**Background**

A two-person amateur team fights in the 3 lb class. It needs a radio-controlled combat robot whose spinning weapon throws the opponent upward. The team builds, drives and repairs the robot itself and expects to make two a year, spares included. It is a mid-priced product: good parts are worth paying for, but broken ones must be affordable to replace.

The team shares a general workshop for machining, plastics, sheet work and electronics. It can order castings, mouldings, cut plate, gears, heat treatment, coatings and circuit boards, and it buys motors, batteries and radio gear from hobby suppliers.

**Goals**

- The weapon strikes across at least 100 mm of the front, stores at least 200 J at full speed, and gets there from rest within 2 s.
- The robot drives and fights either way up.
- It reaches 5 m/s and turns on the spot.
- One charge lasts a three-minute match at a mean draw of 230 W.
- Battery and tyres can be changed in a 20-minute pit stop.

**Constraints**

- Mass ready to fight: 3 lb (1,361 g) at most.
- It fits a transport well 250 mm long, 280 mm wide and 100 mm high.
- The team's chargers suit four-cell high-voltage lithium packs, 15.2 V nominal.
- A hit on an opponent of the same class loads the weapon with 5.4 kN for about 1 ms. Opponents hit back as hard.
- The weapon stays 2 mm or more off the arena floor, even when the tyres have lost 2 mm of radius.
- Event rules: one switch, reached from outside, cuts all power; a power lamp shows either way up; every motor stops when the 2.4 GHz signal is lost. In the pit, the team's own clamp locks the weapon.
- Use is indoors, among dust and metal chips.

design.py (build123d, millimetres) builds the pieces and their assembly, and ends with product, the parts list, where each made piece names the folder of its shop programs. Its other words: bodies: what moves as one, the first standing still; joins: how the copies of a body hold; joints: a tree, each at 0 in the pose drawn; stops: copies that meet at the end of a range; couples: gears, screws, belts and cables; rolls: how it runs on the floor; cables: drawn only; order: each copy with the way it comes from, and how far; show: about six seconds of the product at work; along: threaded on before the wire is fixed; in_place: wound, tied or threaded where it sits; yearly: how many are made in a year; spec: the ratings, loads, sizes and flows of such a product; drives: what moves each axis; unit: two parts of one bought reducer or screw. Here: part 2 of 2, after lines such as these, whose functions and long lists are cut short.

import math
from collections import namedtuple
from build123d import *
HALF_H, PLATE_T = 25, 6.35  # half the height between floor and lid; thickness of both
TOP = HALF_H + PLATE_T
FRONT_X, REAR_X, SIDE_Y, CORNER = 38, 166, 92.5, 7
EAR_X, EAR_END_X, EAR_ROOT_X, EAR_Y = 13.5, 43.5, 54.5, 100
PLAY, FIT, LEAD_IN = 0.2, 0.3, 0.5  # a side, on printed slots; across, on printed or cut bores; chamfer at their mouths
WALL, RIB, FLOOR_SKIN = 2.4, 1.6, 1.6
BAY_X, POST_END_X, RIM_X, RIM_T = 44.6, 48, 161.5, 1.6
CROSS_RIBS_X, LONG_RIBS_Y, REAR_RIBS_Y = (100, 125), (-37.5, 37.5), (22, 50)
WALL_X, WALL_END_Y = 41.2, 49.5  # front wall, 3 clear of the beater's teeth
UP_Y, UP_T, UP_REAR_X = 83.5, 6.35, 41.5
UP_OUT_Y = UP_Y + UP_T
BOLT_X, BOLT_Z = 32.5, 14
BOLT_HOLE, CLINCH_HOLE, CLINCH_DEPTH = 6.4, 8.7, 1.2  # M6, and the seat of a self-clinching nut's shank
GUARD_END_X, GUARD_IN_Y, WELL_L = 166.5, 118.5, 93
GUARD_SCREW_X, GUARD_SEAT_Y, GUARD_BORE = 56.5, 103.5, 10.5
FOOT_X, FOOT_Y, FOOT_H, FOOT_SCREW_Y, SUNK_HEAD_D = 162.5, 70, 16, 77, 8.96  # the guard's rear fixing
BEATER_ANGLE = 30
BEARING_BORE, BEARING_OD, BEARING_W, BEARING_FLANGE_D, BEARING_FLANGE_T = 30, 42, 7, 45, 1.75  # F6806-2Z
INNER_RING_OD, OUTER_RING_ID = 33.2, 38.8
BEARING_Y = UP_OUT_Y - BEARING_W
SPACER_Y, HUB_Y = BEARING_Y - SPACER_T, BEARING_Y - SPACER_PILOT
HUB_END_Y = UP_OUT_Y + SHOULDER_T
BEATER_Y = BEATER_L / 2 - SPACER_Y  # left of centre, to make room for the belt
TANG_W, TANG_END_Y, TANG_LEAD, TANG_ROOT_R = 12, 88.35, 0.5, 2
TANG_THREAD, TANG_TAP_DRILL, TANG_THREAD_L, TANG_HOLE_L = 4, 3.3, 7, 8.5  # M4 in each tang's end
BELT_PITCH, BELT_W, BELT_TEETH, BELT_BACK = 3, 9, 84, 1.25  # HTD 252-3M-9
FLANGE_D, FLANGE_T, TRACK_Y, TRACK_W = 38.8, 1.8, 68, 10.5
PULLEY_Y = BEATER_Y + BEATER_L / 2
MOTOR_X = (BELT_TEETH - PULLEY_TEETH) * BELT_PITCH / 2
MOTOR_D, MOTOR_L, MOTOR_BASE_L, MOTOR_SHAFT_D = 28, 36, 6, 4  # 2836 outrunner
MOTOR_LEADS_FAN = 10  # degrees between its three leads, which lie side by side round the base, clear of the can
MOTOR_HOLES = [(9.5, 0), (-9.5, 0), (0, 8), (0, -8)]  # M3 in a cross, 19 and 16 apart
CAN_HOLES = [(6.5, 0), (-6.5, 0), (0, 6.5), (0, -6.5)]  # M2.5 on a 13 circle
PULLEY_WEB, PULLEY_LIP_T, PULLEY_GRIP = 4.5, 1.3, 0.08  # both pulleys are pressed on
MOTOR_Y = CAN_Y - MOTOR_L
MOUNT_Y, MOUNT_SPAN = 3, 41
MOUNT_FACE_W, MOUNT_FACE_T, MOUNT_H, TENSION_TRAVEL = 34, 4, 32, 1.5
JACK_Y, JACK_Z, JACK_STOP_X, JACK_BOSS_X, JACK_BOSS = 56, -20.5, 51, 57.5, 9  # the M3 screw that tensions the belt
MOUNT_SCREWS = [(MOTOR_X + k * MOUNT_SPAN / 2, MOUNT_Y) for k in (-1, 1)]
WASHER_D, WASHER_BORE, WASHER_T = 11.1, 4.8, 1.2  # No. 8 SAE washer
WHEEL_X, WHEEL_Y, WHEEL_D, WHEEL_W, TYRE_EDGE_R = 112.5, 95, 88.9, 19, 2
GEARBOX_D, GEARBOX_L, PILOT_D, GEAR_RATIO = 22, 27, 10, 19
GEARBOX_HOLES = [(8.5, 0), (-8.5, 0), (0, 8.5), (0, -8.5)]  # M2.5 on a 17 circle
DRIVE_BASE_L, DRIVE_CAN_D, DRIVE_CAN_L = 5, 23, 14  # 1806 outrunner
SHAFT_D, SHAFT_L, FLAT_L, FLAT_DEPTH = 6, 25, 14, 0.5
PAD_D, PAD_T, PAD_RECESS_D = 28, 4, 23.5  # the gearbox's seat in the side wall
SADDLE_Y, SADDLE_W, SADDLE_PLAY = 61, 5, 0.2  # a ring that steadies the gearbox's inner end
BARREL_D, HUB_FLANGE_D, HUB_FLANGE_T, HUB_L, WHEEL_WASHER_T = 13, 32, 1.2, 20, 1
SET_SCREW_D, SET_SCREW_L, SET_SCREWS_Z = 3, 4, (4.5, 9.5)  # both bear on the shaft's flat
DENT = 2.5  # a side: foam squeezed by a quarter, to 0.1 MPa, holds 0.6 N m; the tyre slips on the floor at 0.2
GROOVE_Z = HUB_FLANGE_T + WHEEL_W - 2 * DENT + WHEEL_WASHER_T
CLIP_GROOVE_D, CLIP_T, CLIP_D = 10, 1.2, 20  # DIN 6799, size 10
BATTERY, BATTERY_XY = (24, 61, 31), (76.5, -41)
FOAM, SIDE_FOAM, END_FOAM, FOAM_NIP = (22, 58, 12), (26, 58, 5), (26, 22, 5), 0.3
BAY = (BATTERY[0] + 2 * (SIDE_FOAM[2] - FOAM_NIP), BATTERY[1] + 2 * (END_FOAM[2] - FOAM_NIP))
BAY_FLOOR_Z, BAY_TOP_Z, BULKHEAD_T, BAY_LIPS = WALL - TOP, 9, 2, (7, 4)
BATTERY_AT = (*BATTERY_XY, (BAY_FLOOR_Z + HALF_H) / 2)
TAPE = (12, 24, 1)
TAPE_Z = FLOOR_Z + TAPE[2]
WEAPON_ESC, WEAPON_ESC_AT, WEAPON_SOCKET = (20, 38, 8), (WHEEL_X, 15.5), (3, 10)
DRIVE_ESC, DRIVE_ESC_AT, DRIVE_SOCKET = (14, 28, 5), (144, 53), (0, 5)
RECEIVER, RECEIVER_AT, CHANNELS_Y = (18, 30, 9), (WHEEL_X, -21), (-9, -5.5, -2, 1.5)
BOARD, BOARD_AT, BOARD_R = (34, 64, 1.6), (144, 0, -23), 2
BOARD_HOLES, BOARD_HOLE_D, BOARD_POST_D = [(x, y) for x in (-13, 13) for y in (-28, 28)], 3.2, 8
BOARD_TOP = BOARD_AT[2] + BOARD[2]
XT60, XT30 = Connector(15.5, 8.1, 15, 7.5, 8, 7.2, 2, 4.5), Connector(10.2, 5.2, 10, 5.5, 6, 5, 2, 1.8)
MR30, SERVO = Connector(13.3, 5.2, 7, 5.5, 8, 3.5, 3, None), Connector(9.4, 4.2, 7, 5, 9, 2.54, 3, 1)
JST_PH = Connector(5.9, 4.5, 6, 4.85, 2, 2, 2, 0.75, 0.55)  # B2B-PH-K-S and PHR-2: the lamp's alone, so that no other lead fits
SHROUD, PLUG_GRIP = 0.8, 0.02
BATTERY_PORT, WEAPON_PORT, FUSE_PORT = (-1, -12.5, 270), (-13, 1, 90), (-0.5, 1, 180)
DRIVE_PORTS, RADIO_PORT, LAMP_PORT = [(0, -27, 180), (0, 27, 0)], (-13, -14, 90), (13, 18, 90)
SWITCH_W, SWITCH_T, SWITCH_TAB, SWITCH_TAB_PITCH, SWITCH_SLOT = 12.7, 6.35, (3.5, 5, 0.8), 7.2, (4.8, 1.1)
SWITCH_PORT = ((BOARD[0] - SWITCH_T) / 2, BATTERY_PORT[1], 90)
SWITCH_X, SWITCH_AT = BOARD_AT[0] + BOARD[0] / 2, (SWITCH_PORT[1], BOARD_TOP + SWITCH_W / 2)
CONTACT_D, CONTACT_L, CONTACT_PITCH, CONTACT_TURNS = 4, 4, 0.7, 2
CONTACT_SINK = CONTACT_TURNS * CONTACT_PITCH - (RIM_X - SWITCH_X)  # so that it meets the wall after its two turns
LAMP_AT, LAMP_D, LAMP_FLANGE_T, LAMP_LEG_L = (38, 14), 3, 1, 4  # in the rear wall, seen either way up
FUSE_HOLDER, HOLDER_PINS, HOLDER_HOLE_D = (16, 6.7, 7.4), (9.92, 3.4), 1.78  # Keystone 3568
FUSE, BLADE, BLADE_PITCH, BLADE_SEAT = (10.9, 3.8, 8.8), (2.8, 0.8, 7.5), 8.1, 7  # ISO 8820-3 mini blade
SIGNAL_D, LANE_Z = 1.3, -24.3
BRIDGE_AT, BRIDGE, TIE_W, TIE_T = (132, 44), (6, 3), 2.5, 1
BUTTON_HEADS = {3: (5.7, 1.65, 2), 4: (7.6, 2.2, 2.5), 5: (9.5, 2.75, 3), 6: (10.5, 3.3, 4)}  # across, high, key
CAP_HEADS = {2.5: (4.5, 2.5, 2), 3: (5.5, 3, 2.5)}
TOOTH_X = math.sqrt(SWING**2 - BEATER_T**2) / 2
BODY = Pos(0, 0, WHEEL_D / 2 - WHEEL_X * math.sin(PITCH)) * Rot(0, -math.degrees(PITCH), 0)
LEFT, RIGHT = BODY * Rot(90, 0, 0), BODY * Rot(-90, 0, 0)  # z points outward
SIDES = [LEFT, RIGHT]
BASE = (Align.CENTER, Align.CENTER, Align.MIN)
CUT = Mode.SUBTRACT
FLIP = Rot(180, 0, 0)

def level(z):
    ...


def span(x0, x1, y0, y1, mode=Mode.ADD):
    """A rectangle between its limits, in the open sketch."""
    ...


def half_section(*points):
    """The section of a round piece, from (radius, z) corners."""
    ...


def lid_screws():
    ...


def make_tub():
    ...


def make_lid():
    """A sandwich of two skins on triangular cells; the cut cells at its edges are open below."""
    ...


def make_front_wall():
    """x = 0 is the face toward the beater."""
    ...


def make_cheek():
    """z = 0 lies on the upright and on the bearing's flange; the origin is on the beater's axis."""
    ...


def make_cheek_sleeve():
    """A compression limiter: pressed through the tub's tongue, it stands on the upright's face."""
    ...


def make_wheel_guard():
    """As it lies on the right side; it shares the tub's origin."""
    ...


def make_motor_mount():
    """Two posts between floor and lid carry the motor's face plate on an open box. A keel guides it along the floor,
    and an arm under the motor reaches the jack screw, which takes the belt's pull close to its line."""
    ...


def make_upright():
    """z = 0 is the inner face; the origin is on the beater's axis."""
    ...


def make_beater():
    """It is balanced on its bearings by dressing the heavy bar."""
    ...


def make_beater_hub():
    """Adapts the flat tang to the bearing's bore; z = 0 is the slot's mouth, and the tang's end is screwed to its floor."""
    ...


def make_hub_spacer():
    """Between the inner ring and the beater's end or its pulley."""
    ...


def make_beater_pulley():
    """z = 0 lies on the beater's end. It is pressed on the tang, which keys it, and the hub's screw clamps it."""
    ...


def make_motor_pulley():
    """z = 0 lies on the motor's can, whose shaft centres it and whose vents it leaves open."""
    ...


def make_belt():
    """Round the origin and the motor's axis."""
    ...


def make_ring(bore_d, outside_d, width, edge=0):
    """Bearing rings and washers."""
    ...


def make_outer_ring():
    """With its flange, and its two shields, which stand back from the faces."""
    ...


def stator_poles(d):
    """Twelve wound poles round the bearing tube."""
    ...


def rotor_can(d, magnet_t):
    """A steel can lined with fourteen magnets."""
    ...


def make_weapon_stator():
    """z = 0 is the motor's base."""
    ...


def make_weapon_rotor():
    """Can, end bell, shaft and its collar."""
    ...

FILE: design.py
# ---- Drive ------------------------------------------------------------------------------------------------
def make_gearbox():
    """The gearmotor's fixed part; z = 0 is its mounting face."""
    base_z = -GEARBOX_L - DRIVE_BASE_L
    r, shaft, pin = GEARBOX_D / 2, SHAFT_D / 2 + 0.02, 1.02
    with BuildPart() as case:
        revolve(half_section((shaft, 2), (PILOT_D / 2 - 0.3, 2), (PILOT_D / 2, 1.7), (PILOT_D / 2, 0), (r, 0), (r, -GEARBOX_L), (DRIVE_CAN_D / 2, -GEARBOX_L),
                             (DRIVE_CAN_D / 2, base_z), (3.5, base_z), (3.5, base_z - 11.4), (pin, base_z - 11.4), (pin, -24), (9, -24), (9, -9), (shaft, -9)), Axis.Z)
        with BuildSketch(level(base_z - 2)):
            add(stator_poles(DRIVE_CAN_D - 5))
            Circle(3, mode=CUT)
        extrude(amount=-8)
        with Locations(*GEARBOX_HOLES):
            Hole(1.25, 5)
    return case.part


def make_gearbox_shaft():
    """The output shaft with its flat, and the planet carriers as one drum."""
    r = SHAFT_D / 2
    with BuildPart() as shaft:
        revolve(half_section((0, -17), (2.6, -17), (2.6, -23.9), (8.5, -23.9), (8.5, -9.1), (r, -9.1), (r, SHAFT_L - LEAD_IN), (r - LEAD_IN, SHAFT_L), (0, SHAFT_L)), Axis.Z)
        with BuildSketch(level(SHAFT_L)):
            span(r - FLAT_DEPTH, SHAFT_D, -r, r)
        extrude(amount=-FLAT_L, mode=CUT)
    return shaft.part


def make_drive_rotor():
    """Can, shaft and sun pinion."""
    top = -GEARBOX_L - DRIVE_BASE_L - 0.5
    end, r = top - DRIVE_CAN_L, DRIVE_CAN_D / 2
    with BuildPart() as rotor:
        extrude(Pos(0, 0, top) * rotor_can(DRIVE_CAN_D, 1.2), amount=11, dir=(0, 0, -1))
        revolve(half_section((0, end), (r - 1.5, end), (r, end + 1.5), (r, top - 11), (1, top - 11), (1, -23.9), (2.5, -23.9), (2.5, -18), (0, -18)), Axis.Z)
        with Locations((0, 0, end)):
            with PolarLocations(6.5, 5):
                Hole(2, 3)
    return rotor.part


def make_wheel_hub():
    """z = 0 is the flange's inner face; the groove takes a DIN 6799 size 10 clip."""
    r, groove, hole, groove_end = BARREL_D / 2, CLIP_GROOVE_D / 2, SHAFT_D / 2, GROOVE_Z + CLIP_T + 0.05
    with BuildPart() as hub:
        revolve(half_section((hole + 0.3, 0), (HUB_FLANGE_D / 2, 0), (HUB_FLANGE_D / 2, HUB_FLANGE_T), (r, HUB_FLANGE_T), (r, GROOVE_Z), (groove, GROOVE_Z),
                             (groove, groove_end), (r, groove_end), (r, HUB_L - LEAD_IN), (r - LEAD_IN, HUB_L), (hole, HUB_L), (hole, 0.3)), Axis.Z)
        with BuildSketch(Plane.YZ):
            with Locations(*[(0, z) for z in SET_SCREWS_Z]):
                Circle(SET_SCREW_D / 2)
        extrude(amount=BARREL_D, mode=CUT)
    return hub.part


def make_wheel_washer():
    """Squeezes the foam against the hub's flange."""
    return make_ring(BARREL_D + FIT, HUB_FLANGE_D, WHEEL_WASHER_T)


def make_tyre():
    """Foam, drawn as fitted: dented on both faces by flange and washer."""
    hole, dent_r, r = BARREL_D / 2 - 0.15, HUB_FLANGE_D / 2, WHEEL_D / 2
    with BuildPart() as tyre:
        revolve(half_section((hole, DENT), (dent_r, DENT), (dent_r + 2 * DENT, 0), (r, 0), (r, WHEEL_W), (dent_r + 2 * DENT, WHEEL_W),
                             (dent_r, WHEEL_W - DENT), (hole, WHEEL_W - DENT)), Axis.Z)
        fillet(tyre.edges().filter_by(GeomType.CIRCLE).group_by(SortBy.RADIUS)[-1], TYRE_EDGE_R)
    return tyre.part


def make_e_clip():
    with BuildPart() as clip:
        with BuildSketch():
            Circle(CLIP_D / 2)
            Circle(CLIP_GROOVE_D / 2, mode=CUT)
            Polygon((0, -4.15), (3.5, -4.15), (CLIP_D / 2, -5.5), (CLIP_D / 2, 5.5), (3.5, 4.15), (0, 4.15), align=None, mode=CUT)
            with PolarLocations(CLIP_GROOVE_D / 2, 2, 120, 120, endpoint=True):
                Circle(2.2, mode=CUT)
        extrude(amount=CLIP_T)
    return clip.part


# ---- Electrics ---------------------------------------------------------------------------------
def keyed(kind, inset=0):
    """A connector's outline: two cut corners let it mate one way only."""
    with BuildSketch() as outline:
        with Locations((0, -kind.offset)):
            Rectangle(kind.length - 2 * inset, kind.width - 2 * inset)
        chamfer(outline.vertices().group_by(Axis.X)[0], (kind.width - 2 * inset) / 4)
    return outline.sketch


def make_socket(kind):
    with BuildPart() as socket:
        extrude(keyed(kind), amount=kind.height, dir=(0, 0, 1))
        extrude(Pos(0, 0, kind.height) * keyed(kind, SHROUD), amount=kind.nose, dir=(0, 0, -1), mode=CUT)
        if kind.hole:
            with BuildSketch():
                with GridLocations(kind.pitch, 0, kind.pins, 1):
                    Circle(kind.hole / 2 - 0.1)
            extrude(amount=-BOARD[2] - 1)
    return socket.part


def make_plug(kind, shoulder=0):
    """z = 0 lies on the socket's rim."""
    with BuildPart() as plug:
        extrude(keyed(kind, shoulder), amount=kind.grip, dir=(0, 0, 1))
        extrude(keyed(kind, SHROUD - PLUG_GRIP), amount=kind.nose, dir=(0, 0, -1))
        chamfer(plug.edges().group_by(Axis.Z)[0], 0.3)
    return plug.part


def make_controller(size, socket_at):
    """A sleeved speed controller with a finned plate and an upright MR30 socket for the motor."""
    with BuildPart() as controller:
        Box(*size, align=BASE)
        fillet(controller.edges().filter_by(Axis.Y), 1.5)
        with Locations((0, -size[1] / 6, size[2])):
            with GridLocations(size[0] / 6, 0, 4, 1):
                Box(0.8, size[1] / 5, 1.5, align=BASE)
        with Locations(Pos(*socket_at, size[2]) * Rot(0, 0, 90)):
            add(make_socket(MR30))
    return controller.part


def make_receiver():
    with BuildPart() as receiver:
        Box(*RECEIVER, align=BASE)
        fillet(receiver.edges().filter_by(Axis.Z), 2)
        for y in CHANNELS_Y:
            extrude(Pos(0, y, RECEIVER[2]) * keyed(SERVO, SHROUD), amount=SERVO.nose, dir=(0, 0, -1), mode=CUT)
        with Locations((3 - RECEIVER[0] / 2, RECEIVER[1] / 2 - 3, RECEIVER[2])):  # quarter-wave aerial
            Cylinder(0.8, 31, align=BASE)
    return receiver.part


def make_battery():
    """Four pouch cells in a sleeve, with the balance socket at the end where the leads leave."""
    with BuildPart() as battery:
        Box(*BATTERY)
        fillet(battery.edges().filter_by(Axis.Y), 2.5)
        with Locations((0, BATTERY[1] / 2, 2)):
            Box(12.5, 8, 4, mode=CUT)
    return battery.part


def foam_pad(length, width, thickness):
    """Firm closed-cell EVA, self-adhesive, drawn at its free thickness."""
    with BuildPart() as pad:
        with BuildSketch():
            RectangleRounded(length, width, 3)
        extrude(amount=thickness)
    return pad.part


def make_battery_pad():
    """Under and over the pack; the lid squeezes each by 0.5."""
    return foam_pad(*FOAM)


def make_side_pad():
    """Ahead of the pack and behind it; crushed, one takes about 1 J."""
    return foam_pad(*SIDE_FOAM)


def make_end_pad():
    return foam_pad(*END_FOAM)


def make_power_lamp():
    """A 3 mm LED; z = 0 is the back of its flange."""
    with BuildPart() as lamp:
        Cylinder(1.9, LAMP_FLANGE_T, align=BASE)
        Cylinder(LAMP_D / 2, 3.66, align=BASE)
        with Locations((0, 0, 3.66)):
            Sphere(LAMP_D / 2)
        with Locations((0, 0, -LAMP_LEG_L)):
            Box(LAMP_D, 0.5, LAMP_LEG_L, align=BASE)
    return lamp.part


def make_tape():
    with BuildPart() as tape:
        Box(*TAPE, align=BASE)
    return tape.part


def make_power_board():
    with BuildPart() as board:
        with BuildSketch():
            RectangleRounded(BOARD[0], BOARD[1], BOARD_R)
            with Locations(*BOARD_HOLES):
                Circle(BOARD_HOLE_D / 2, mode=CUT)
            for kind, ports in ((XT60, [BATTERY_PORT]), (XT30, [WEAPON_PORT, *DRIVE_PORTS]), (SERVO, [RADIO_PORT]), (JST_PH, [LAMP_PORT])):
                with Locations(*[Pos(x, y) * Rot(0, 0, turn) for x, y, turn in ports]):
                    with GridLocations(kind.pitch, 0, kind.pins, 1):
                        Circle(kind.hole / 2, mode=CUT)
            with Locations(Pos(*FUSE_PORT[:2]) * Rot(0, 0, FUSE_PORT[2])):
                with GridLocations(*HOLDER_PINS, 2, 2):
                    Circle(HOLDER_HOLE_D / 2, mode=CUT)
            with Locations(Pos(*SWITCH_PORT[:2]) * Rot(0, 0, SWITCH_PORT[2])):
                with GridLocations(SWITCH_TAB_PITCH, 0, 2, 1):
                    SlotOverall(*SWITCH_SLOT, mode=CUT)
        extrude(amount=BOARD[2])
    return board.part


def make_fuse_holder():
    with BuildPart() as holder:
        Box(*FUSE_HOLDER, align=BASE)
        with BuildSketch():
            with GridLocations(*HOLDER_PINS, 2, 2):
                Circle(HOLDER_HOLE_D / 2 - 0.1)
        extrude(amount=-BOARD[2] - 1)
        with BuildSketch(level(FUSE_HOLDER[2])):
            with GridLocations(BLADE_PITCH, 0, 2, 1):
                Rectangle(BLADE[0], BLADE[1] - 2 * PLUG_GRIP)
        extrude(amount=-BLADE_SEAT, mode=CUT)
    return holder.part


def make_weapon_fuse():
    """z = 0 is the tip of the blades."""
    with BuildPart() as fuse:
        with Locations((0, 0, BLADE[2])):
            Box(*FUSE, align=BASE)
        fillet(fuse.edges().filter_by(Axis.Z), 0.5)
        with GridLocations(BLADE_PITCH, 0, 2, 1):
            Box(*BLADE, align=BASE)
    return fuse.part


def make_cable_tie():
    """Drawn tight round the bridge and the lead on it; z = 0 is the bridge's top."""
    half = BRIDGE[1] / 2
    with BuildPart() as tie:
        with BuildSketch(Plane.YZ) as loop:
            span(-half - TIE_T, half + TIE_T, -WALL - TIE_T, SIGNAL_D + 0.1 + TIE_T)
            fillet(loop.vertices(), TIE_T)
            span(-half, half, -WALL, SIGNAL_D + 0.1, mode=CUT)
        extrude(amount=TIE_W / 2, both=True)
        with Locations((0, 0, SIGNAL_D + 0.1)):
            Box(4.5, 4.5, 3.5, align=BASE)
    return tie.part


def make_switch():
    """z = 0 is the face that the key enters; the two tabs point along -y."""
    with BuildPart() as switch:
        with BuildSketch():
            RectangleRounded(SWITCH_W, SWITCH_W, 1)
        extrude(amount=-SWITCH_T)
        with Locations((0, -(SWITCH_W + SWITCH_TAB[1]) / 2, -SWITCH_T / 2)):
            with GridLocations(SWITCH_TAB_PITCH, 0, 2, 1):
                Box(*SWITCH_TAB)
        Hole(CONTACT_D / 2, CONTACT_SINK + CONTACT_L)
    return switch.part


# ---- Standard fasteners -----------------------------------------------------------------------------------
def key_socket(across_flats, z):
    with BuildSketch(level(z)) as socket:
        RegularPolygon(across_flats / 2, 6, major_radius=False)
    return socket.sketch


def make_button_screw(d, length):
    head_d, head_h, key = BUTTON_HEADS[d]
    rim, crown = (head_d / 2, 0.15 * head_h), (0.65 * key, head_h)
    with BuildPart() as screw:
        with BuildSketch(Plane.XZ):
            with BuildLine():
                Polyline(crown, (0, head_h), (0, -length), (0.4 * d, -length), (d / 2, 0.1 * d - length), (d / 2, 0), (head_d / 2, 0), rim)
                RadiusArc(crown, rim, 0.6 * head_d)
            make_face()
        revolve(axis=Axis.Z)
        extrude(key_socket(key, head_h), amount=-0.65 * head_h, mode=CUT)
    return screw.part


def make_cap_screw(d, length):
    head_d, head_h, key = CAP_HEADS[d]
    with BuildPart() as screw:
        revolve(half_section((0, -length), (0.4 * d, -length), (d / 2, 0.1 * d - length), (d / 2, 0), (head_d / 2, 0), (head_d / 2, 0.9 * head_h),
                             (head_d / 2 - 0.1 * head_h, head_h), (0, head_h)), Axis.Z)
        extrude(key_socket(key, head_h), amount=-0.55 * head_h, mode=CUT)
    return screw.part


def make_set_screw(d, length):
    with BuildPart() as screw:
        revolve(half_section((0, -length), (0.39 * d, -length), (d / 2, 0.12 * d - length), (d / 2, 0), (0, 0)), Axis.Z)
        extrude(key_socket(d / 2, 0), amount=-0.4 * length, mode=CUT)
    return screw.part


def make_sunk_screw(d, length):
    head_h = (SUNK_HEAD_D - d) / 2
    with BuildPart() as screw:
        revolve(half_section((0, -length), (0.4 * d, -length), (d / 2, 0.1 * d - length), (d / 2, -head_h), (SUNK_HEAD_D / 2, 0), (0, 0)), Axis.Z)
        extrude(key_socket(BUTTON_HEADS[d][2], 0), amount=-0.65 * head_h, mode=CUT)
    return screw.part


def make_insert(d, length):
    with BuildPart() as insert:
        revolve(half_section((d / 2, -length), (d / 2 + 0.5, -length), (d / 2 + 0.5, 0), (d / 2, 0)), Axis.Z)
    return insert.part


def make_clinch_nut():
    """M6."""
    with BuildPart() as nut:
        revolve(half_section((3, -0.9), (CLINCH_HOLE / 2, -0.9), (CLINCH_HOLE / 2, 0), (5.5, 0), (5.5, 4), (3, 4)), Axis.Z)
    return nut.part


# ---- Places -----------------------------------------------------------------------------------------------
SPUN = Rot(0, 0, -BEATER_ANGLE)  # the beater's angle, seen in the RIGHT frame
MOTOR = RIGHT * Pos(MOTOR_X, 0, MOTOR_Y)
GEARMOTORS = [s * Pos(WHEEL_X, 0, UP_Y) for s in SIDES]
WHEELS = [s * Pos(WHEEL_X, 0, WHEEL_Y) for s in SIDES]
HUBS = [w * Pos(0, 0, DENT - HUB_FLANGE_T) for w in WHEELS]
JACK = BODY * Pos(0, JACK_Y, JACK_Z) * Rot(0, -90, 0)  # z points forward
LINER = BODY * Pos(*BATTERY_XY, BAY_TOP_Z - SIDE_FOAM[0] / 2)
FEET = [BODY * Plane.YZ.location * Pos(k * FOOT_SCREW_Y, 0, 0) for k in (-1, 1)]
SWITCH = BODY * Plane.YZ.location * Pos(*SWITCH_AT, SWITCH_X)
LAMP = BODY * Plane.YZ.location * Pos(*LAMP_AT, RIM_X - LAMP_FLANGE_T) * Rot(0, 0, 90)
WEAPON_CONTROLLER = BODY * Pos(*WEAPON_ESC_AT, TAPE_Z)
DRIVE_CONTROLLERS = [BODY * Pos(DRIVE_ESC_AT[0], k * DRIVE_ESC_AT[1], TAPE_Z) * Rot(0, 0, turn) for k, turn in ((-1, 180), (1, 0))]
RADIO = BODY * Pos(*RECEIVER_AT, TAPE_Z)


def port(place, z=0):
    """A socket's place on the power board."""
    return BODY * Pos(BOARD_AT[0] + place[0], place[1], BOARD_TOP + z) * Rot(0, 0, place[2])


BATTERY_PLUG = port(BATTERY_PORT, XT60.height)
POWER_PLUGS = [port(p, XT30.height) for p in (WEAPON_PORT, *DRIVE_PORTS)]
PHASE_PLUGS = [c * Pos(*at, size[2] + MR30.height) * Rot(0, 0, 90) for c, at, size in
               [(WEAPON_CONTROLLER, WEAPON_SOCKET, WEAPON_ESC), *[(c, DRIVE_SOCKET, DRIVE_ESC) for c in DRIVE_CONTROLLERS]]]
SERVO_PLUGS = [*[RADIO * Pos(0, y, RECEIVER[2]) for y in CHANNELS_Y], port(RADIO_PORT, SERVO.height)]
LAMP_PLUG = port(LAMP_PORT, JST_PH.height)

if __name__ == "__main__":
    upright, cheek, guard, hub_spacer = make_upright(), make_cheek(), make_wheel_guard(), make_hub_spacer()
    beater_hub, inner_ring, outer_ring = make_beater_hub(), make_ring(BEARING_BORE, INNER_RING_OD, BEARING_W, 0.3), make_outer_ring()
    gearbox, gearbox_shaft, drive_rotor = make_gearbox(), make_gearbox_shaft(), make_drive_rotor()
    wheel_hub, wheel_washer, tyre, e_clip = make_wheel_hub(), make_wheel_washer(), make_tyre(), make_e_clip()
    pad, side_pad, end_pad = make_battery_pad(), make_side_pad(), make_end_pad()
    tape, tie, drive_controller, servo_socket = make_tape(), make_cable_tie(), make_controller(DRIVE_ESC, DRIVE_SOCKET), make_socket(SERVO)
    power_socket, power_plug, phase_plug, servo_plug = make_socket(XT30), make_plug(XT30), make_plug(MR30), make_plug(SERVO, SHROUD)
    cheek_screw, guard_screw, foot_screw = make_button_screw(6, 20), make_button_screw(5, 20), make_sunk_screw(4, 10)
    lid_screw, mount_screw, hub_screw = make_button_screw(4, 12), make_button_screw(4, 14), make_button_screw(TANG_THREAD, 8)
    motor_screw, face_screw = make_button_screw(3, 8), make_cap_screw(2.5, 8)
    set_screw, board_screw = make_set_screw(SET_SCREW_D, SET_SCREW_L), make_button_screw(3, 6)
    washer, clinch_nut, sleeve = make_ring(WASHER_BORE, WASHER_D, WASHER_T), make_clinch_nut(), make_cheek_sleeve()
    insert_m3, insert_m4, insert_m5 = make_insert(3, 5), make_insert(4, 6), make_insert(5, 8)
    bolts = [s * Pos(BOLT_X, z, 0) for s in SIDES for z in (BOLT_Z, -BOLT_Z)]
    mount_ends = [BODY * Pos(x, y, 0) * turn for turn in (FLIP, Rot(0, 0, 0)) for x, y in MOUNT_SCREWS]
    beater_ends = [RIGHT * SPUN * Rot(turn, 0, 0) for turn in (180, 0)]
    assembly = Compound(children=[
        BODY * make_tub(),  # Tub-1
        BODY * Pos(0, 0, HALF_H) * make_lid(),  # Lid-1
        BODY * Pos(WALL_X, 0, 0) * make_front_wall(),  # Front wall-1
        *[s * Pos(0, 0, UP_Y) * upright for s in SIDES],  # Upright
        *[s * Pos(0, 0, UP_OUT_Y) * cheek for s in SIDES],  # Cheek
        *[BODY * Rot(turn, 0, 0) * guard for turn in (180, 0)],  # Wheel guard
        BODY * Rot(0, -BEATER_ANGLE, 0) * Pos(0, BEATER_Y, 0) * make_beater(),  # Beater-1
        *[e * Pos(0, 0, HUB_Y) * beater_hub for e in beater_ends],  # Beater hub
        *[e * Pos(0, 0, SPACER_Y) * hub_spacer for e in beater_ends],  # Hub spacer
        *[e * Pos(0, 0, HUB_END_Y) * hub_screw for e in beater_ends],  # Hub screw
        *[s * Pos(0, 0, BEARING_Y) * inner_ring for s in SIDES],  # Inner ring
        *[s * Pos(0, 0, BEARING_Y) * outer_ring for s in SIDES],  # Outer ring
        RIGHT * SPUN * Pos(0, 0, PULLEY_Y) * make_beater_pulley(),  # Beater pulley-1
        RIGHT * Pos(0, 0, TRACK_Y + (TRACK_W - BELT_W) / 2) * make_belt(),  # Belt-1
        BODY * Pos(MOTOR_X, MOUNT_Y, 0) * make_motor_mount(),  # Motor mount-1
        MOTOR * make_weapon_stator(),  # Weapon stator-1
        MOTOR * make_weapon_rotor(),  # Weapon rotor-1
        MOTOR * Pos(0, 0, MOTOR_L) * make_motor_pulley(),  # Motor pulley-1
        *[g * gearbox for g in GEARMOTORS],  # Gearbox
        *[g * gearbox_shaft for g in GEARMOTORS],  # Gearbox shaft
        *[g * drive_rotor for g in GEARMOTORS],  # Drive rotor
        *[h * wheel_hub for h in HUBS],  # Wheel hub
        *[w * tyre for w in WHEELS],  # Tyre
        *[h * Pos(0, 0, GROOVE_Z - WHEEL_WASHER_T) * wheel_washer for h in HUBS],  # Wheel washer
        *[h * Pos(0, 0, GROOVE_Z) * e_clip for h in HUBS],  # E-clip

        BODY * Pos(*BATTERY_AT) * make_battery(),  # Battery-1
        *[BODY * Pos(*BATTERY_XY, z) * pad for z in (BAY_FLOOR_Z, HALF_H - FOAM[2])],  # Battery pad
        *[LINER * Rot(0, 0, turn) * Pos(-BAY[0] / 2, 0, 0) * Rot(0, 90, 0) * side_pad for turn in (0, 180)],  # Side pad
        *[LINER * Rot(0, 0, turn) * Pos(-BAY[1] / 2, 0, 0) * Rot(0, 90, 0) * end_pad for turn in (90, 270)],  # End pad
        BODY * Pos(*BOARD_AT) * make_power_board(),  # Power board-1
        port(FUSE_PORT) * make_fuse_holder(),  # Fuse holder-1
        port(FUSE_PORT, FUSE_HOLDER[2] - BLADE_SEAT) * make_weapon_fuse(),  # Weapon fuse-1
        *[BODY * Pos(BRIDGE_AT[0], k * BRIDGE_AT[1], -HALF_H) * tie for k in (-1, 1)],  # Cable tie
        SWITCH * make_switch(),  # Power switch-1
        SWITCH * Pos(0, 0, -CONTACT_SINK) * make_set_screw(CONTACT_D, CONTACT_L),  # Switch contact-1
        LAMP * make_power_lamp(),  # Power lamp-1
        WEAPON_CONTROLLER * make_controller(WEAPON_ESC, WEAPON_SOCKET),  # Weapon controller-1
        *[c * drive_controller for c in DRIVE_CONTROLLERS],  # Drive controller
        RADIO * make_receiver(),  # Receiver-1
        *[c * Pos(0, 0, -TAPE[2]) * tape for c in (WEAPON_CONTROLLER, *DRIVE_CONTROLLERS, RADIO)],  # Tape
        port(BATTERY_PORT) * make_socket(XT60),  # Battery socket-1
        BATTERY_PLUG * make_plug(XT60),  # Battery plug-1
        *[port(p) * power_socket for p in (WEAPON_PORT, *DRIVE_PORTS)],  # Power socket
        *[p * power_plug for p in POWER_PLUGS],  # Power plug
        *[p * phase_plug for p in PHASE_PLUGS],  # Phase plug
        port(RADIO_PORT) * servo_socket,  # Servo socket-1
        *[p * servo_plug for p in SERVO_PLUGS],  # Servo plug
        port(LAMP_PORT) * make_socket(JST_PH),  # Lamp socket-1
        LAMP_PLUG * make_plug(JST_PH),  # Lamp plug-1
        *[b * Pos(0, 0, UP_OUT_Y) * sleeve for b in bolts],  # Cheek sleeve
        *[b * Pos(0, 0, EAR_Y) * cheek_screw for b in bolts],  # Cheek screw
        *[b * Pos(0, 0, UP_Y) * FLIP * clinch_nut for b in bolts],  # Clinch nut
        *[s * Pos(GUARD_SCREW_X, 0, GUARD_SEAT_Y) * guard_screw for s in SIDES],  # Guard screw
        *[s * Pos(GUARD_SCREW_X, 0, SIDE_Y) * insert_m5 for s in SIDES],  # Guard insert
        *[f * Pos(0, 0, GUARD_END_X) * foot_screw for f in FEET],  # Foot screw
        *[f * Pos(0, 0, FOOT_X) * insert_m4 for f in FEET],  # Foot insert
        *[BODY * Pos(x, y, TOP) * lid_screw for x, y in lid_screws()],  # Lid screw
        *[BODY * Pos(x, y, HALF_H) * insert_m4 for x, y in lid_screws()],  # Lid insert
        *[m * Pos(0, 0, TOP + WASHER_T) * mount_screw for m in mount_ends],  # Mount screw
        *[m * Pos(0, 0, TOP) * washer for m in mount_ends],  # Mount washer
        *[m * Pos(0, 0, HALF_H) * insert_m4 for m in mount_ends],  # Mount insert
        JACK * Pos(0, 0, -JACK_STOP_X - CAP_HEADS[3][1]) * make_cap_screw(3, 10),  # Jack screw-1
        JACK * Pos(0, 0, -JACK_BOSS_X) * insert_m3,  # Jack insert-1
        *[MOTOR * Pos(x, y, -MOUNT_FACE_T) * FLIP * motor_screw for x, y in MOTOR_HOLES],  # Motor screw
        *[MOTOR * Pos(x, y, MOTOR_L + PULLEY_WEB) * face_screw for x, y in CAN_HOLES],  # Pulley screw
        *[g * Pos(x, y, PAD_T) * face_screw for g in GEARMOTORS for x, y in GEARBOX_HOLES],  # Gearbox screw
        *[h * Pos(SHAFT_D / 2 - FLAT_DEPTH + SET_SCREW_L, 0, z) * Rot(0, 90, 0) * set_screw for h in HUBS for z in SET_SCREWS_Z],  # Set screw
        *[BODY * Pos(BOARD_AT[0] + x, y, BOARD_TOP) * board_screw for x, y in BOARD_HOLES],  # Board screw
        *[BODY * Pos(BOARD_AT[0] + x, y, BOARD_AT[2]) * insert_m3 for x, y in BOARD_HOLES],  # Board insert
    ])


# ---- Product ----------------------------------------------------------------------------------------------
def at(x, y, z, frame=BODY):
    return (frame * Pos(x, y, z)).position


def way(x, y, z, frame=BODY):
    return at(x, y, z, frame) - frame.position


def copies(name, *numbers):
    return [f"{name}-{n}" for n in numbers]


def put(names, direction=None, travel=30):
    return {"put": names, "from": way(*direction), "travel": travel} if direction else {"put": names}


def tapped(d, pitch, holes, z0, z1):
    return [{"male": False, "d": d, "pitch": pitch, "from": [x, y, z0], "to": [x, y, z1]} for x, y in holes]


def wire(d, colour, *corners):
    """A lead through its corners, each rounded to 3.2 diameters."""
    through = [["frame", corners[0], (corners[1] - corners[0]).normalized()]]
    for a, b, c in zip(corners, corners[1:], corners[2:]):
        before, after = (b - a).normalized(), (c - b).normalized()
        cut = 3.2 * d * math.tan(math.radians(before.get_angle(after)) / 2)
        through += [["frame", b - before * cut, before], ["frame", b + after * cut, after]]
    return {"d": d, "finish": f"{colour} rubber", "through": through + [["frame", corners[-1], (corners[-1] - corners[-2]).normalized()]]}


def above(point, z):
    """The point over another at the body's height z."""
    return point + way(0, 0, 1) * (z - (point - BODY.position).dot(way(0, 0, 1)))


def arch(d, colour, start, end, z):
    """A lead that rises from one terminal to the height z and drops to the other."""
    return wire(d, colour, start, above(start, z), above(end, z), end)


def pin(plug, kind, k):
    """Where a lead leaves a plug, k pitches from its middle."""
    return at(k * kind.pitch, 0, kind.grip, plug)


def harness():
    main, phase, light = 2.6, 2.2, 1.6  # 16, 18 and 22 AWG silicone wire
    poles, phases = (("black", -0.5), ("red", 0.5)), (("blue", -1), ("yellow", 0), ("orange", 1))
    leads = []
    for colour, k in poles:
        # battery to its plug, over the bay's rear wall
        end, lead_z = pin(BATTERY_PLUG, XT60, k), BAY_TOP_Z + 2
        leads.append(wire(main, colour, at(BATTERY_AT[0] + BATTERY[0] / 2, BATTERY_AT[1] + 22.5 - 5 * k, lead_z), above(end, lead_z), end))
        # lamp to its plug: cathode on pin 1, at the key, and anode on pin 2
        leg, end = at(-2 * k, 0, -LAMP_LEG_L, LAMP), pin(LAMP_PLUG, JST_PH, k)
        leads.append(wire(1, colour, leg, leg + way(*FORE) * 7, above(end, LAMP_AT[1] - 2 * k), end))
        # power board to the three controllers
        start = at(-6.5, WEAPON_PORT[1] - WEAPON_ESC_AT[1] + k * XT30.pitch, WEAPON_ESC[2], WEAPON_CONTROLLER)
        leads.append(arch(main, colour, start, pin(POWER_PLUGS[0], XT30, k), 5))
        for controller, plug in zip(DRIVE_CONTROLLERS, POWER_PLUGS[1:]):
            leads.append(arch(light, colour, at(k * XT30.pitch, -11, DRIVE_ESC[2], controller), pin(plug, XT30, k), 2))
    for colour, k in phases:
        # each motor's base to its controller
        y, z, angle = MOTOR_Y + MOTOR_BASE_L / 2, 18 - 2.5 * k, math.radians(45 - k * MOTOR_LEADS_FAN)
        start, end = at(MOTOR_X + MOTOR_D / 2 * math.cos(angle), y, MOTOR_D / 2 * math.sin(angle)), pin(PHASE_PLUGS[0], MR30, k)
        leads.append(wire(phase, colour, start, at(MOTOR_X + z / math.tan(angle), y, z), above(end, z), end))
        for side_y, plug in zip((-1, 1), PHASE_PLUGS[1:]):
            y = side_y * (UP_Y - GEARBOX_L - DRIVE_BASE_L / 2 + k * light)
            r, end = DRIVE_CAN_D / 2 / math.sqrt(2), pin(plug, MR30, k)
            leads.append(wire(light, colour, at(WHEEL_X + r, y, r), at(WHEEL_X + 14, y, 14), above(end, 14), end))
    # to the receiver: each drive's signal lead over its bridge and along a rib, then the 5 V lead and the weapon's signal lead
    drive_x, rib_x = DRIVE_ESC_AT[0] - DRIVE_ESC[0] / 2 + 0.4, CROSS_RIBS_X[1]
    channels = [pin(plug, SERVO, 0) for plug in SERVO_PLUGS]
    for k, channel_y, end in zip((-1, 1), CHANNELS_Y, channels):
        lane_y, y = k * BRIDGE_AT[1], RECEIVER_AT[1] + channel_y
        leads.append(wire(SIGNAL_D, "white", at(drive_x, lane_y, LANE_Z), at(rib_x, lane_y, LANE_Z), at(rib_x, y, LANE_Z), at(rib_x, y, -4), above(end, -4), end))
    leads.append(arch(SIGNAL_D, "white", channels[4], channels[2], 0))
    leads.append(arch(SIGNAL_D, "white", at(0, 2 - WEAPON_ESC[1] / 2, WEAPON_ESC[2], WEAPON_CONTROLLER), channels[3], -4))
    return leads


UP, DOWN, AFT, FORE, PORT, STARBOARD = (0, 0, 1), (0, 0, -1), (1, 0, 0), (-1, 0, 0), (0, -1, 0), (0, 1, 0)
OUTWARD = {1: PORT, 2: STARBOARD}
INWARD = {1: STARBOARD, 2: PORT}
BLACK, NATURAL, WHITE = "#17171b plastic", "#d9d4c6 plastic", "#e6e6e0 plastic"
WEAPON_MOTOR = "brushless outrunner motor 2836, 1200 rpm/V, 15.2 V 30 A peak"
GEARMOTOR = "brushless gear motor: 1806 motor, 1800 rpm/V, 15.2 V 5 A peak, on a 22 mm planetary gearbox 19:1"
BEARING = "flanged ball bearing F6806-2Z C3, 30 x 42 x 7"
POWER_SWITCH = "screw power switch 40 A with solder tabs"
TOP_INSERTS = [c for name in ("Lid insert", "Board insert") for c in copies(name, 1, 2, 3, 4)]
SOLDERED = ["Battery socket-1", "Power switch-1", "Fuse holder-1", "Servo socket-1", "Lamp socket-1", *copies("Power socket", 1, 2, 3)]


def printed(folder, finish):
    return {"folder": folder, "material": "PA12", "finish": finish}


def fastener(name, finish="stainless steel"):
    """Screws without a lock nut go in with removable threadlocker"""
    return {"bought": name, "finish": finish}


def upright_group(n):
    return {"group": f"upright {n}", "steps": [
        put([f"Upright-{n}"]),
        put(copies("Clinch nut", 2 * n - 1, 2 * n), INWARD[n]),
        put([f"Outer ring-{n}", f"Inner ring-{n}"], OUTWARD[n]),
        put([f"Beater hub-{n}"], OUTWARD[n]),
        put([f"Hub spacer-{n}"], INWARD[n])]}


def cheek_steps(n):
    return [put(names, OUTWARD[n]) for names in (copies("Cheek sleeve", 2 * n - 1, 2 * n), [f"Cheek-{n}"], copies("Cheek screw", 2 * n - 1, 2 * n))]


def gearmotor_steps(n):
    return [
        {"put": [f"Gearbox-{n}", f"Gearbox shaft-{n}", f"Drive rotor-{n}"], "path": [way(*INWARD[n]) * (UP_Y + SHAFT_L - SADDLE_Y + SADDLE_W), way(*UP) * 60]},
        put(copies("Gearbox screw", *range(4 * n - 3, 4 * n + 1)), OUTWARD[n])]


def wheel_steps(n):
    return [
        put([f"Wheel hub-{n}"], OUTWARD[n]),
        put(copies("Set screw", 2 * n - 1, 2 * n), AFT, 15),
        put([f"Tyre-{n}"], OUTWARD[n]),
        put([f"Wheel washer-{n}"], OUTWARD[n]),
        put([f"E-clip-{n}"], FORE, 20),
        put([f"Wheel guard-{n}"], OUTWARD[n], 60),
        put([f"Guard screw-{n}"], OUTWARD[n], 45),
        put([f"Foot screw-{n}"], AFT)]


product = {
    "name": "2.0, 3 lb combat robot with egg-beater spinner",
    "yearly": 2,
    "pieces": {
        "Tub": printed("tub", BLACK),
        "Lid": printed("lid", NATURAL),
        "Front wall": printed("front_wall", NATURAL),
        "Cheek": printed("cheek", BLACK),
        "Wheel guard": printed("wheel_guard", BLACK),
        "Motor mount": printed("motor_mount", NATURAL),
        "Beater pulley": printed("beater_pulley", WHITE),
        "Motor pulley": printed("motor_pulley", WHITE),
        "Upright": {"folder": "upright", "material": "aluminium 7075-T6", "finish": "aluminium"},
        "Beater": {"folder": "beater", "material": "wear steel 450 HB", "finish": "blackened steel",
                   "threads": [{"male": False, "d": TANG_THREAD, "pitch": 0.7, "from": [0, k * TANG_END_Y - BEATER_Y, 0],
                                "to": [0, k * (TANG_END_Y - TANG_THREAD_L) - BEATER_Y, 0]} for k in (-1, 1)]},
        "Hub spacer": {"folder": "hub_spacer", "material": "aluminium 7075-T6", "finish": "aluminium"},
        "Beater hub": {"folder": "beater_hub", "material": "aluminium 7075-T6", "finish": "aluminium"},
        "Wheel hub": {"folder": "wheel_hub", "material": "aluminium 6061-T6", "finish": "aluminium",
                      "threads": [{"male": False, "d": SET_SCREW_D, "pitch": 0.5, "from": [BARREL_D / 2, 0, z], "to": [SHAFT_D / 2, 0, z]} for z in SET_SCREWS_Z]},
        "Cheek sleeve": {"folder": "cheek_sleeve", "material": "aluminium 7075-T6", "finish": "aluminium"},
        "Wheel washer": {"folder": "wheel_washer", "material": "aluminium 5052-H32", "finish": "aluminium"},
        "Battery pad": {"folder": "battery_pad", "material": "foam", "finish": "dark grey foam"},
        "Side pad": {"folder": "side_pad", "material": "foam", "finish": "dark grey foam"},
        "End pad": {"folder": "end_pad", "material": "foam", "finish": "dark grey foam"},
        "Power board": {"folder": "power_board", "material": "FR4", "finish": "green plastic"},
        "Inner ring": {"bought": BEARING, "material": "bearing steel 100Cr6", "finish": "steel", "grams": 9},
        "Outer ring": {"bought": BEARING, "material": "bearing steel 100Cr6", "finish": "steel", "grams": 18},
        "Belt": {"bought": "timing belt HTD 252-3M-9", "material": "rubber", "finish": "black rubber", "grams": 5},
        "Weapon stator": {"bought": WEAPON_MOTOR, "finish": "copper", "grams": 42, "threads": tapped(3, 0.5, MOTOR_HOLES, 0, 5)},
        "Weapon rotor": {"bought": WEAPON_MOTOR, "finish": "#b3261e paint", "grams": 28, "threads": tapped(2.5, 0.45, CAN_HOLES, MOTOR_L, MOTOR_L - 5)},
        "Gearbox": {"bought": GEARMOTOR, "finish": "steel", "grams": 38, "threads": tapped(2.5, 0.45, GEARBOX_HOLES, 0, -5)},
        "Gearbox shaft": {"bought": GEARMOTOR, "finish": "steel", "grams": 14},
        "Drive rotor": {"bought": GEARMOTOR, "finish": "#b3261e paint", "grams": 8},
        "Tyre": {"bought": "foam wheel 3.5 x 0.75 in, 0.5 in bore", "material": "foam", "finish": "#1b1b20 rubber", "grams": 15},
        "E-clip": fastener("DIN6799 10", "blackened steel"),
        "Battery": {"bought": "lithium polymer battery LiHV 4S 15.2 V 1000 mAh 80C with balance socket", "finish": "#2456a6 plastic", "grams": 90},
        "Fuse holder": {"bought": "board holder for a mini blade fuse, Keystone 3568, 30 A", "finish": "black plastic", "grams": 1.3},
        "Weapon fuse": {"bought": "mini blade fuse 32 V 30 A", "finish": "green plastic", "grams": 0.6},
        "Cable tie": {"bought": "cable tie 2.5 x 100", "material": "PA6", "finish": "white plastic", "grams": 0.2},
        "Power switch": {"bought": POWER_SWITCH, "finish": "white plastic", "grams": 1.8, "threads": tapped(CONTACT_D, CONTACT_PITCH, [(0, 0)], 0, -CONTACT_SINK - CONTACT_L)},
        "Switch contact": {"bought": POWER_SWITCH, "finish": "copper", "grams": 0.4,
                           "threads": [{"male": True, "d": CONTACT_D, "pitch": CONTACT_PITCH, "from": [0, 0, 0], "to": [0, 0, -CONTACT_L]}]},
        "Power lamp": {"bought": "LED 3", "finish": "green plastic"},
        "Weapon controller": {"bought": "brushless speed controller 40 A, 2-6S, reversing, with current limit, governor and low-voltage cut-off", "finish": "#c23b22 plastic", "grams": 14},
        "Drive controller": {"bought": "brushless speed controller 20 A, 2-4S, reversing, with current limit and low-voltage cut-off", "finish": "#30343a plastic", "grams": 6},
        "Receiver": {"bought": "radio receiver 2.4 GHz, 3 channels with failsafe, 5 V 40 mA", "finish": "#50555c plastic", "grams": 4},
        "Tape": {"bought": "double-sided foam tape 12 x 24 x 1", "material": "foam", "finish": "grey plastic", "grams": 0.2},
        "Battery socket": {"bought": "XT60 board socket, 60 A peak", "finish": "yellow plastic", "grams": 3.3},
        "Battery plug": {"bought": "XT60 plug, 60 A peak", "finish": "yellow plastic", "grams": 3.3},
        "Power socket": {"bought": "XT30 board socket, 30 A peak", "finish": "yellow plastic", "grams": 0.9},
        "Power plug": {"bought": "XT30 plug, 30 A peak", "finish": "yellow plastic", "grams": 0.9},
        "Phase plug": {"bought": "MR30 three-pole plug, 30 A peak", "finish": "yellow plastic", "grams": 1.3},
        "Servo socket": {"bought": "keyed servo header, 3 pins", "finish": "black plastic", "grams": 0.3},
        "Servo plug": {"bought": "keyed servo plug, 3 pins", "finish": "black plastic", "grams": 0.3},
        "Lamp socket": {"bought": "keyed header JST B2B-PH-K-S, 2 pins, 2 A", "finish": "white plastic", "grams": 0.1},
        "Lamp plug": {"bought": "keyed plug JST PHR-2, 2 pins, 2 A", "finish": "white plastic", "grams": 0.1},
        "Cheek screw": fastener("ISO7380 M6x20"),
        "Clinch nut": fastener("CLINCH M6"),
        "Guard screw": fastener("ISO7380 M5x20"),
        "Guard insert": fastener("INSERT M5x8", "brass"),
        "Foot screw": fastener("ISO10642 M4x10"),
        "Foot insert": fastener("INSERT M4x6", "brass"),
        "Lid screw": fastener("ISO7380 M4x12"),
        "Lid insert": fastener("INSERT M4x6", "brass"),
        "Mount screw": fastener("ISO7380 M4x14"),
        "Mount washer": {"bought": "washer No. 8 SAE, 4.8 x 11.1 x 1.2", "material": "stainless steel 304", "finish": "stainless steel", "grams": 0.7},
        "Mount insert": fastener("INSERT M4x6", "brass"),
        "Jack screw": fastener("ISO4762 M3x10"),
        "Jack insert": fastener("INSERT M3x5", "brass"),
        "Hub screw": fastener("ISO7380 M4x8", "blackened steel"),
        "Motor screw": fastener("ISO7380 M3x8"),
        "Pulley screw": fastener("ISO4762 M2.5x8"),
        "Gearbox screw": fastener("ISO4762 M2.5x8"),
        "Set screw": fastener("ISO4026 M3x4", "blackened steel"),
        "Board screw": fastener("ISO7380 M3x6"),
        "Board insert": fastener("INSERT M3x5", "brass"),
    },
    "bodies": {
        "frame": ["Tub-1"],
        "beater": ["Beater-1", "Beater pulley-1", *[c for name in ("Beater hub", "Hub spacer", "Hub screw", "Inner ring") for c in copies(name, 1, 2)]],
        "weapon rotor": ["Weapon rotor-1", "Motor pulley-1", *copies("Pulley screw", 1, 2, 3, 4)],
        **{f"{name} wheel": [f"{piece}-{n}" for piece in ("Gearbox shaft", "Wheel hub", "Tyre", "Wheel washer", "E-clip")] + copies("Set screw", 2 * n - 1, 2 * n)
           for n, name in ((1, "left"), (2, "right"))},
        "left rotor": ["Drive rotor-1"],
        "right rotor": ["Drive rotor-2"],
        "switch contact": ["Switch contact-1"],
    },
    "joins": [
        *[[f"Outer ring-{n}", f"Upright-{n}", "press"] for n in (1, 2)],
        *[[f"Beater hub-{n}", f"Inner ring-{n}", "press"] for n in (1, 2)],
        ["Beater pulley-1", "Beater-1", "press"],
        ["Motor pulley-1", "Weapon rotor-1", "press"],
        *[[c, "Tub-1", "press"] for c in copies("Cheek sleeve", 1, 2, 3, 4)],
        # The clinch nuts are of the hardened kind that 7075 needs; the knurled inserts are melted in
        *[[f"Clinch nut-{n}", f"Upright-{(n + 1) // 2}", "press"] for n in (1, 2, 3, 4)],
        *[[c, "Tub-1", "press"] for c in [*copies("Guard insert", 1, 2), *copies("Foot insert", 1, 2), *TOP_INSERTS]],
        *[[c, "Motor mount-1", "press"] for c in ["Jack insert-1", *copies("Mount insert", 1, 2, 3, 4)]],
        *[[f"Tyre-{n}", f"Wheel hub-{n}", "press"] for n in (1, 2)],
        *[[f"Tape-{n}", c, "glue"] for n, box in enumerate(("Weapon controller-1", "Drive controller-1", "Drive controller-2", "Receiver-1"), 1)
          for c in ("Tub-1", box)],
        *[[c, "Power board-1", "solder"] for c in SOLDERED],
        *[[c, "Tub-1", "glue"] for c in ["Battery pad-1", *copies("Side pad", 1, 2), *copies("End pad", 1, 2), "Power lamp-1"]],
        ["Battery pad-2", "Lid-1", "glue"],
        *[[c, "Tub-1", "tie"] for c in copies("Cable tie", 1, 2)],
        # Fuse and plugs are held by their sprung contacts and pull out by hand
        ["Weapon fuse-1", "Fuse holder-1", "press"],
        ["Battery plug-1", "Battery socket-1", "press"],
        *[[f"Power plug-{n}", f"Power socket-{n}", "press"] for n in (1, 2, 3)],
        *[[f"Phase plug-{n}", c, "press"] for n, c in enumerate(("Weapon controller-1", "Drive controller-1", "Drive controller-2"), 1)],
        *[[c, "Receiver-1", "press"] for c in copies("Servo plug", 1, 2, 3, 4)],
        ["Servo plug-5", "Servo socket-1", "press"],
        ["Lamp plug-1", "Lamp socket-1", "press"],
    ],
    "joints": [
        {"name": "beater", "type": "hinge", "on": "frame", "moves": "beater", "at": at(0, 0, 0), "axis": STARBOARD},
        {"name": "weapon rotor", "type": "hinge", "on": "frame", "moves": "weapon rotor", "at": at(0, 0, MOTOR_L / 2, MOTOR), "axis": STARBOARD},
        *[{"name": f"{name} {part}", "type": "hinge", "on": "frame", "moves": f"{name} {part}", "at": at(0, 0, z, place), "axis": PORT}
          for part, z in (("wheel", 0), ("rotor", -GEARBOX_L)) for name, place in zip(("left", "right"), GEARMOTORS)],
        {"name": "switch", "type": "screw", "on": "frame", "moves": "switch contact", "at": at(0, 0, 0, SWITCH), "axis": way(*AFT),
         "pitch": CONTACT_PITCH, "range": [0, 360 * CONTACT_TURNS]},
    ],
    "stops": [{"joint": "switch", "at": 0, "between": ["Switch contact-1", "Power switch-1"]},
              {"joint": "switch", "at": 360 * CONTACT_TURNS, "between": ["Switch contact-1", "Tub-1"]}],
    "couples": [
        {"follows": "weapon rotor", "drive": "beater", "between": ["Motor pulley-1", "Beater pulley-1"], "belt": "Belt-1"},
        *[{"follows": f"{name} rotor", "drive": f"{name} wheel", "ratio": GEAR_RATIO, "between": [f"Drive rotor-{n}", f"Gearbox shaft-{n}"], "unit": True}
          for n, name in ((1, "left"), (2, "right"))],
    ],
    # Weapon: 7.96 mN m/A at 20 A and 30 A, governed to 14,800 rpm even on a full pack. Wheels: 5.3 mN m/A x 19 x 0.8 at 3 A and 5 A, 1,400 rpm.
    # The tyres slip at 2.4 A, so a gearmotor draws its peak only for moments.
    "drives": [
        {"joint": "beater", "by": ["Weapon stator-1", "Weapon rotor-1"], "rated": 0.16, "peak": 0.24, "speed": 88800, "brake": False},
        *[{"joint": f"{name} wheel", "by": [f"Gearbox-{n}", f"Gearbox shaft-{n}"], "rated": 0.24, "peak": 0.4, "speed": 8400, "brake": False}
          for n, name in ((1, "left"), (2, "right"))],
    ],
    "rolls": {"along": [-1, 0, 0], "wheels": [["left wheel", "Tyre-1"], ["right wheel", "Tyre-2"]]},
    # Battery rail: 15.2 V, 40 A peak, from the 4S pack (80 A; 12 Wh usable) by XT60 and 16 AWG to the power board.
    # Stop: the 40 A screw switch on the board lies in the plus core, ahead of every load;
    # on loss of signal all motors stop. Each branch has its own fuse, so a weapon fault leaves drive and radio alive.
    # The controllers cut off at 3.2 V a cell. The pack itself has no chip.
    # Weapon motor, limited to 30 A: 30 A fuse, 40 A controller; supply by XT30 and 16 AWG, phases by MR30 and 18 AWG.
    # Left and right gearmotor, each limited to 5 A: 7 A fuse, 20 A controller; supply by XT30, phases by MR30, all 22 AWG.
    # 5 V rail: 0.06 A from the power board's fused regulator, by a servo lead to the receiver and by a JST PH lead to the lamp in the rear wall.
    # Each controller's input: a servo lead from the receiver. The motors run sensorless and have no brakes.
    "cables": harness(),
    "order": [
        put(["Tub-1"]),
        put(TOP_INSERTS, UP, 60),
        put(copies("Foot insert", 1, 2), AFT),
        *[put([f"Guard insert-{n}"], OUTWARD[n]) for n in (1, 2)],
        *gearmotor_steps(1), *gearmotor_steps(2),
        upright_group(1), upright_group(2),
        {"group": "weapon motor", "steps": [
            put(["Motor mount-1"]),
            put(copies("Mount insert", 1, 2), DOWN), put(copies("Mount insert", 3, 4), UP),
            put(["Jack insert-1"], FORE), put(["Jack screw-1"], FORE),
            put(["Weapon stator-1", "Weapon rotor-1"], STARBOARD),
            put(copies("Motor screw", 1, 2, 3, 4), PORT, 45),
            put(["Motor pulley-1"], STARBOARD),
            put(copies("Pulley screw", 1, 2, 3, 4), STARBOARD)]},
        {"group": "weapon", "steps": [
            put(["Beater-1"]),
            put(["Beater pulley-1"], STARBOARD),
            put(["@weapon motor"], AFT),
            {"put": ["Belt-1"], "in_place": "threaded"},  # the closed belt is looped over both pulleys' flanges by hand
            put(["@upright 1"], PORT), put(["Hub screw-1"], PORT),
            put(["@upright 2"], STARBOARD), put(["Hub screw-2"], STARBOARD)]},
        put(["@weapon"], UP, 80),
        *cheek_steps(1), *cheek_steps(2),
        # the jack screw is turned out until the belt is tight, and these two screws then lock the mount
        put(copies("Mount washer", 1, 2), DOWN), put(copies("Mount screw", 1, 2), DOWN),
        put(["Front wall-1"], UP, 70),
        {"group": "power board", "steps": [
            put(["Power board-1"]),
            put([*SOLDERED, "Switch contact-1"], UP)]},
        put(["@power board"], UP, 60),
        put(copies("Board screw", 1, 2, 3, 4), UP, 60),
        {"put": ["Power lamp-1"], "path": [way(*FORE) * 6, way(*UP) * 30]},
        put(copies("Tape", 1, 2, 3, 4), UP, 65),
        put(["Weapon controller-1", *copies("Drive controller", 1, 2), "Receiver-1"], UP, 65),
        put([*copies("Power plug", 1, 2, 3), *copies("Phase plug", 1, 2, 3), *copies("Servo plug", 1, 2, 3, 4, 5), "Lamp plug-1"], UP, 60),
        {"put": copies("Cable tie", 1, 2), "in_place": "tied"},
        put(["Weapon fuse-1"], UP, 50),
        *wheel_steps(1), *wheel_steps(2),
        put(["Battery pad-1"], UP, 60), put([*copies("Side pad", 1, 2), *copies("End pad", 1, 2)], UP, 60),
        put(["Battery-1"], UP, 60), put(["Battery plug-1"], UP, 50),
        {"group": "lid", "steps": [put(["Lid-1"]), put(["Battery pad-2"], DOWN)]},
        put(["@lid"], UP, 40),
        put(copies("Mount washer", 3, 4), UP),
        put([*copies("Lid screw", 1, 2, 3, 4), *copies("Mount screw", 3, 4)], UP),
    ],
    "show": [
        {"move": {"beater": 540}, "seconds": 1.5},
        {"move": {"beater": 2700, "roll": 250}, "seconds": 2, "steady": True},
        {"move": {"beater": 4320, "roll": 0}, "seconds": 1.5, "steady": True},
        {"move": {"beater": 4680}, "seconds": 1},
    ],
    "spec": {
        "grams": 1361,
        "size": [218, 251, 89],
        "volts": 15.2,
        "watts": 230,  # mean of a match: 160 to hold the beater at speed against the air, 45 to drive, the rest to spin up again
        "run_hours": 0.05,
        "loads": [
            # a hit on a robot of its own class passes 5.4 N s through a tooth in about 1 ms
            {"on": "Beater-1", "newtons": 5400, "way": DOWN, "at": at(-TOOTH_X, BEATER_Y, 0, BODY * Rot(0, -BEATER_ANGLE, 0))}],
    },
}
